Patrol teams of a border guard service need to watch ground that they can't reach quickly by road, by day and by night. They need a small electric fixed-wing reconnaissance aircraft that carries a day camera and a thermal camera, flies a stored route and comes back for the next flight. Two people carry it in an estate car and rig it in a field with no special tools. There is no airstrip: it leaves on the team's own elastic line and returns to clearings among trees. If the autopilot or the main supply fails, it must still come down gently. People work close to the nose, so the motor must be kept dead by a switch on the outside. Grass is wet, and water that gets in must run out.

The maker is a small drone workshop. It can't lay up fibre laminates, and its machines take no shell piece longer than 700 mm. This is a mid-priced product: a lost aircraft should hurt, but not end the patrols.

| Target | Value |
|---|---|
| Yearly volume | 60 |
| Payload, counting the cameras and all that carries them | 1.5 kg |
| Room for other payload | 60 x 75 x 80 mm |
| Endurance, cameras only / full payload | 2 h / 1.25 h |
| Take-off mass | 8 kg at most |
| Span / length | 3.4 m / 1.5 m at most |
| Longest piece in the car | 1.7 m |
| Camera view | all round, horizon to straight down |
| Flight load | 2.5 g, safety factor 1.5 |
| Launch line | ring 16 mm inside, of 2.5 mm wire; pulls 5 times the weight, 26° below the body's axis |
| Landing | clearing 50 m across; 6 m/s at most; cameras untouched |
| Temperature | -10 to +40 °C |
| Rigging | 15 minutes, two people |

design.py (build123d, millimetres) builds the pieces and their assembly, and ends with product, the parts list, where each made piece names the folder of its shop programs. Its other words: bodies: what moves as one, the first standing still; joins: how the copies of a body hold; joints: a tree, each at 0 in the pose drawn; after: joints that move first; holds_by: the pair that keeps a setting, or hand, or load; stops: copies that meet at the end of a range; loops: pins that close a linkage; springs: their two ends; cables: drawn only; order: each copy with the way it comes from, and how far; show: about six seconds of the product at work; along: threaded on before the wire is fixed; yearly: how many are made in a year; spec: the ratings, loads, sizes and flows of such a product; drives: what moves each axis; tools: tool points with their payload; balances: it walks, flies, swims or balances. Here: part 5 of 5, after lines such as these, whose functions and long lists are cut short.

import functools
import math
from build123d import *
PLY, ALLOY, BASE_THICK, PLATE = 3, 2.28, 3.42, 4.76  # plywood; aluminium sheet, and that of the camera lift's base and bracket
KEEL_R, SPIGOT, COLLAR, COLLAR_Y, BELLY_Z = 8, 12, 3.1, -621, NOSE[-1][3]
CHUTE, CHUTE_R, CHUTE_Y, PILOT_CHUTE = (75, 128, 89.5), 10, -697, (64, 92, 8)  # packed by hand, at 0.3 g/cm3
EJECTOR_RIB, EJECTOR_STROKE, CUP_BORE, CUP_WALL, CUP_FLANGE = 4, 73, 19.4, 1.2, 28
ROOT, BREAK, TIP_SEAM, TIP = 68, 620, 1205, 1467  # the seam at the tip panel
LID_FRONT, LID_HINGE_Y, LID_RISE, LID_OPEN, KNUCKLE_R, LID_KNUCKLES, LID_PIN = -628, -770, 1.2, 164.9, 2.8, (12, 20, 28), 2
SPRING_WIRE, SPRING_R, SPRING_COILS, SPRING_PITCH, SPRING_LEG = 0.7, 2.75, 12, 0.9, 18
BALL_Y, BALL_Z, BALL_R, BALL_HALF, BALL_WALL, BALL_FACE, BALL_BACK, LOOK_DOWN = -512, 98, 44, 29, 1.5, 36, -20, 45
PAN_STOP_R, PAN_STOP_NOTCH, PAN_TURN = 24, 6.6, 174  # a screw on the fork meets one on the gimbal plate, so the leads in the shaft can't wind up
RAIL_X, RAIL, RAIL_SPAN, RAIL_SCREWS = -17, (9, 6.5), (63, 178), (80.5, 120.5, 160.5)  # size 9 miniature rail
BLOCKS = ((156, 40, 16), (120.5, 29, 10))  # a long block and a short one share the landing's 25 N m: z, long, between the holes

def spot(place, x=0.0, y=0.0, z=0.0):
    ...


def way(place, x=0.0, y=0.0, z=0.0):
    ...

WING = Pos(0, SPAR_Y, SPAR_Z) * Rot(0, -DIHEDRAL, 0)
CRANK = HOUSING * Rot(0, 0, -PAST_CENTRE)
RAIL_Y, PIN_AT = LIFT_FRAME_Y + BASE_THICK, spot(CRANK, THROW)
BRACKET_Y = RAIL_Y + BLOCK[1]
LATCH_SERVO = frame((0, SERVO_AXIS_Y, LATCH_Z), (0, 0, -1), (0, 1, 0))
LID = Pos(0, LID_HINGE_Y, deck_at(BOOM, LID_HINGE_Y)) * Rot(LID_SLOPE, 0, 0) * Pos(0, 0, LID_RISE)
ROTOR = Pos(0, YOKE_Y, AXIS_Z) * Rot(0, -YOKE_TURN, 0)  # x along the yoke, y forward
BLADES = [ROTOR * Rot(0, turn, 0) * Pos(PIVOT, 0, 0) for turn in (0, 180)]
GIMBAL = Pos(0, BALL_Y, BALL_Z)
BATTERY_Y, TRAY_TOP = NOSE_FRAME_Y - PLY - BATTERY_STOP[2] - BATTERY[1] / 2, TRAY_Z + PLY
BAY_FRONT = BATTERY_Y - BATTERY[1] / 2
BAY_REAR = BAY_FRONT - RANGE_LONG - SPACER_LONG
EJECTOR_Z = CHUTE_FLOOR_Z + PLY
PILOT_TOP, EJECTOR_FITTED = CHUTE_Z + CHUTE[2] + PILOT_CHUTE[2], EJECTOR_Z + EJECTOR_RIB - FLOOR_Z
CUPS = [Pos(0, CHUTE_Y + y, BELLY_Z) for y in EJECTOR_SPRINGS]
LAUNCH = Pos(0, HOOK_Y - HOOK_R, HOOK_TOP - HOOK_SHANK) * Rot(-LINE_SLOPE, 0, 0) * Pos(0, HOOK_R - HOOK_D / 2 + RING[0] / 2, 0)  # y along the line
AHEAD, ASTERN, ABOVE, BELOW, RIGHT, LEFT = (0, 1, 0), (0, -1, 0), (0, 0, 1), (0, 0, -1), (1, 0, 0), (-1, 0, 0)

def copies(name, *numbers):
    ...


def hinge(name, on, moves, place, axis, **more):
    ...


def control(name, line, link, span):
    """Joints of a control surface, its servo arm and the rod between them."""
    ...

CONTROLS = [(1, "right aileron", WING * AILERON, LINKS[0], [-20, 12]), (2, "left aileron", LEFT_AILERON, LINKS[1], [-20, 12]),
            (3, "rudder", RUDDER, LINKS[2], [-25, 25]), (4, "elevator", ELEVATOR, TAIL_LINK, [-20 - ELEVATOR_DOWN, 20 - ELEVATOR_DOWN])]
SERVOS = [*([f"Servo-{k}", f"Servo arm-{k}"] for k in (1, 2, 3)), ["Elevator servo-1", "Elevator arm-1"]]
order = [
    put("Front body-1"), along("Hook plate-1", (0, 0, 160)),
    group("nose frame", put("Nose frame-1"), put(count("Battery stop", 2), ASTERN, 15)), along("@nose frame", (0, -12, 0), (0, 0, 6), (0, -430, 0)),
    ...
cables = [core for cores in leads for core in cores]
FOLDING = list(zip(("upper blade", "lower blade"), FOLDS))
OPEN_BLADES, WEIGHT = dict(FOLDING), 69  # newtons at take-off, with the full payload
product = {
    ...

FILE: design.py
    "joints": [
        hinge("propeller", "airframe", "propeller", ROTOR, AHEAD, after=OPEN_BLADES),
        *(hinge(name, "propeller", name, place, ABOVE, range=[0, fold], holds_by="load", lifted=True) for (name, fold), place in zip(FOLDING, BLADES)),
        *(joint for row in CONTROLS for joint in control(*row[1:])),
        hinge("camera lift", "airframe", "lift crank", CRANK, ABOVE, range=[0, 180]),
        {"name": "carriage", "type": "slide", "on": "airframe", "moves": "carriage", "at": [RAIL_X, RAIL_Y + RAIL[1] / 2, BLOCKS[0][0]], "axis": BELOW},
        hinge("camera pan", "carriage", "turret", GIMBAL, ABOVE, range=[-PAN_TURN, PAN_TURN]),
        hinge("camera tilt", "turret", "ball", GIMBAL, RIGHT, range=[LOOK_DOWN - 90, LOOK_DOWN]),  # the belly shades the first 10 degrees below level
        hinge("latch", "airframe", "latch", LATCH_SERVO, LEFT, range=[0, 75]),
        hinge("lid", "airframe", "lid", LID, RIGHT, range=[0, LID_OPEN], after={"latch": 75}, holds_by=["Latch arm-1", "Parachute lid-1"]),
        {"name": "ejector", "type": "slide", "on": "airframe", "moves": "ejector", "at": [0, CHUTE_Y, EJECTOR_Z], "axis": ABOVE, "range": [0, EJECTOR_STROKE],
         "after": {"latch": 75, "lid": LID_OPEN}, "holds_by": ["Parachute lid-1", "Pilot chute-1"]},
    ],
    "loops": [*({"between": [f"{name} rod", name], "at": list(link["clevis"][1].position), "axis": list(way(link["clevis"][1], x=1))}
                for _, name, _, link, _ in CONTROLS),
              {"between": ["carriage", "lift crank"], "type": "slot", "along": RIGHT, "at": [PIN_AT.X, BRACKET_Y + PLATE / 2, PIN_AT.Z], "axis": AHEAD}],
    "stops": [*({"joint": name, "at": end, "between": [f"Propeller blade-{k}", seat]}
                for k, (name, fold) in enumerate(FOLDING, 1) for end, seat in ((0, ("Main hatch-1", "Front body-1")[k - 1]), (fold, "Propeller yoke-1"))),
              {"joint": "camera lift", "at": 0, "between": ["Crank pin-1", "Lift bracket-1"]},
              *({"joint": "camera pan", "at": end, "between": [*copies("Stop screw", 2), *copies("Pan stop screw", 1)]} for end in (-PAN_TURN, PAN_TURN)),
              *({"joint": "lid", "at": end, "between": ["Parachute lid-1", seat]} for end, seat in ((0, "Rear body-1"), (LID_OPEN, "Fin-1"))),
              *({"joint": "ejector", "at": end, "between": ["Ejector plate-1", seat]} for end, seat in ((0, "Parachute floor-1"), (EJECTOR_STROKE, "Parachute well-1")))],
    "springs": [{"copy": "Lid spring-1",
                 **{end: [body, list(spot(LID, side * SPRING_COILS * SPRING_PITCH / 2, side * SPRING_LEG, -SPRING_R))]
                    for end, body, side in (("from", "airframe", -1), ("to", "lid", 1))}},
                *({"copy": f"Ejector spring-{k}", "from": ["airframe", list(spot(cup, z=COLLAR))], "to": ["ejector", list(spot(cup, z=COLLAR + EJECTOR_FITTED))]}
                  for k, cup in enumerate(CUPS, 1))],
    # A servo turns its arm; the control surface's figures are those after the rod, at neutral
    "drives": [
        {"joint": "propeller", "by": ["Motor stator-1", "Motor rotor-1"], "rated": 0.7, "peak": 0.8, "speed": 48000},
        *({"joint": name, "by": SERVOS[k - 1], "rated": 0.5, "peak": 0.56, "speed": 330} for k, name, *_ in CONTROLS),
        {"joint": "camera lift", "by": ["Lift servo-1", "Lift arm-1"], "rated": 0.41, "peak": 0.46, "speed": 400},
        {"joint": "camera pan", "by": ["Pan stator-1", "Pan rotor-1"], "rated": 0.1, "peak": 0.15, "speed": 120},
        {"joint": "camera tilt", "by": ["Tilt stator-1", "Tilt rotor-1"], "rated": 0.05, "peak": 0.07, "speed": 120},
        {"joint": "latch", "by": ["Latch servo-1", "Latch arm-1"], "rated": 0.41, "peak": 0.46, "speed": 400},
    ],
    # The rating includes the camera unit with its lift, 0.7 kg. The other 0.8 kg is strapped into the bay in place of the range battery and its spacer:
    # the aircraft then weighs 7 kg, balances at 30% of the mean chord and flies for 1.4 hours
    "tools": [{"on": "Battery tray-1", "at": [0, (BAY_FRONT + BAY_REAR) / 2, TRAY_TOP], "payload_kg": 1.5}],
    "balances": True,
    "cables": cables,
    "order": order,
    "show": [
        {"move": {**OPEN_BLADES, "elevator": -20, "camera lift": 180}, "seconds": 0.8},
        {"move": {"propeller": 720, "right aileron": -20, "left aileron": 12, "rudder": 25, "elevator": -40, "camera pan": 120, "camera tilt": 35},
         "seconds": 1.3, "steady": True},
        {"move": {"propeller": 1440, "right aileron": 12, "left aileron": -20, "rudder": -25, "elevator": -10, "camera pan": -120, "camera tilt": -45},
         "seconds": 1.3, "steady": True},
        {"move": {"propeller": 1800, "right aileron": 0, "left aileron": 0, "rudder": 0, "elevator": -20, "camera pan": 0, "camera tilt": 0}, "seconds": 1},
        {"move": {"upper blade": 0, "lower blade": 0, "camera lift": 0, "latch": 75}, "seconds": 0.8},
        {"move": {"lid": LID_OPEN}, "seconds": 0.6},
        {"move": {"ejector": EJECTOR_STROKE}, "seconds": 0.4},
    ],
    "spec": {"size": [3020, 1330, None], "grams": 6000, "volts": 21.6, "watts": 150, "run_hours": 2, "use": "aircraft, outdoor", "rpm": 8000,
             "loads": [{"on": "Tow hook-1", "newtons": 5 * WEIGHT, "way": list(way(LAUNCH, y=1))},  # a launch at 5 g
                       # One wing's lift at 2.5 g; in flight the other wing balances it through the spar box
                       {"on": "Root spar-1", "newtons": round(2.5 * WEIGHT / 2), "way": list(ABOVE), "at": list(spot(WING, BREAK - 10))}]},
}
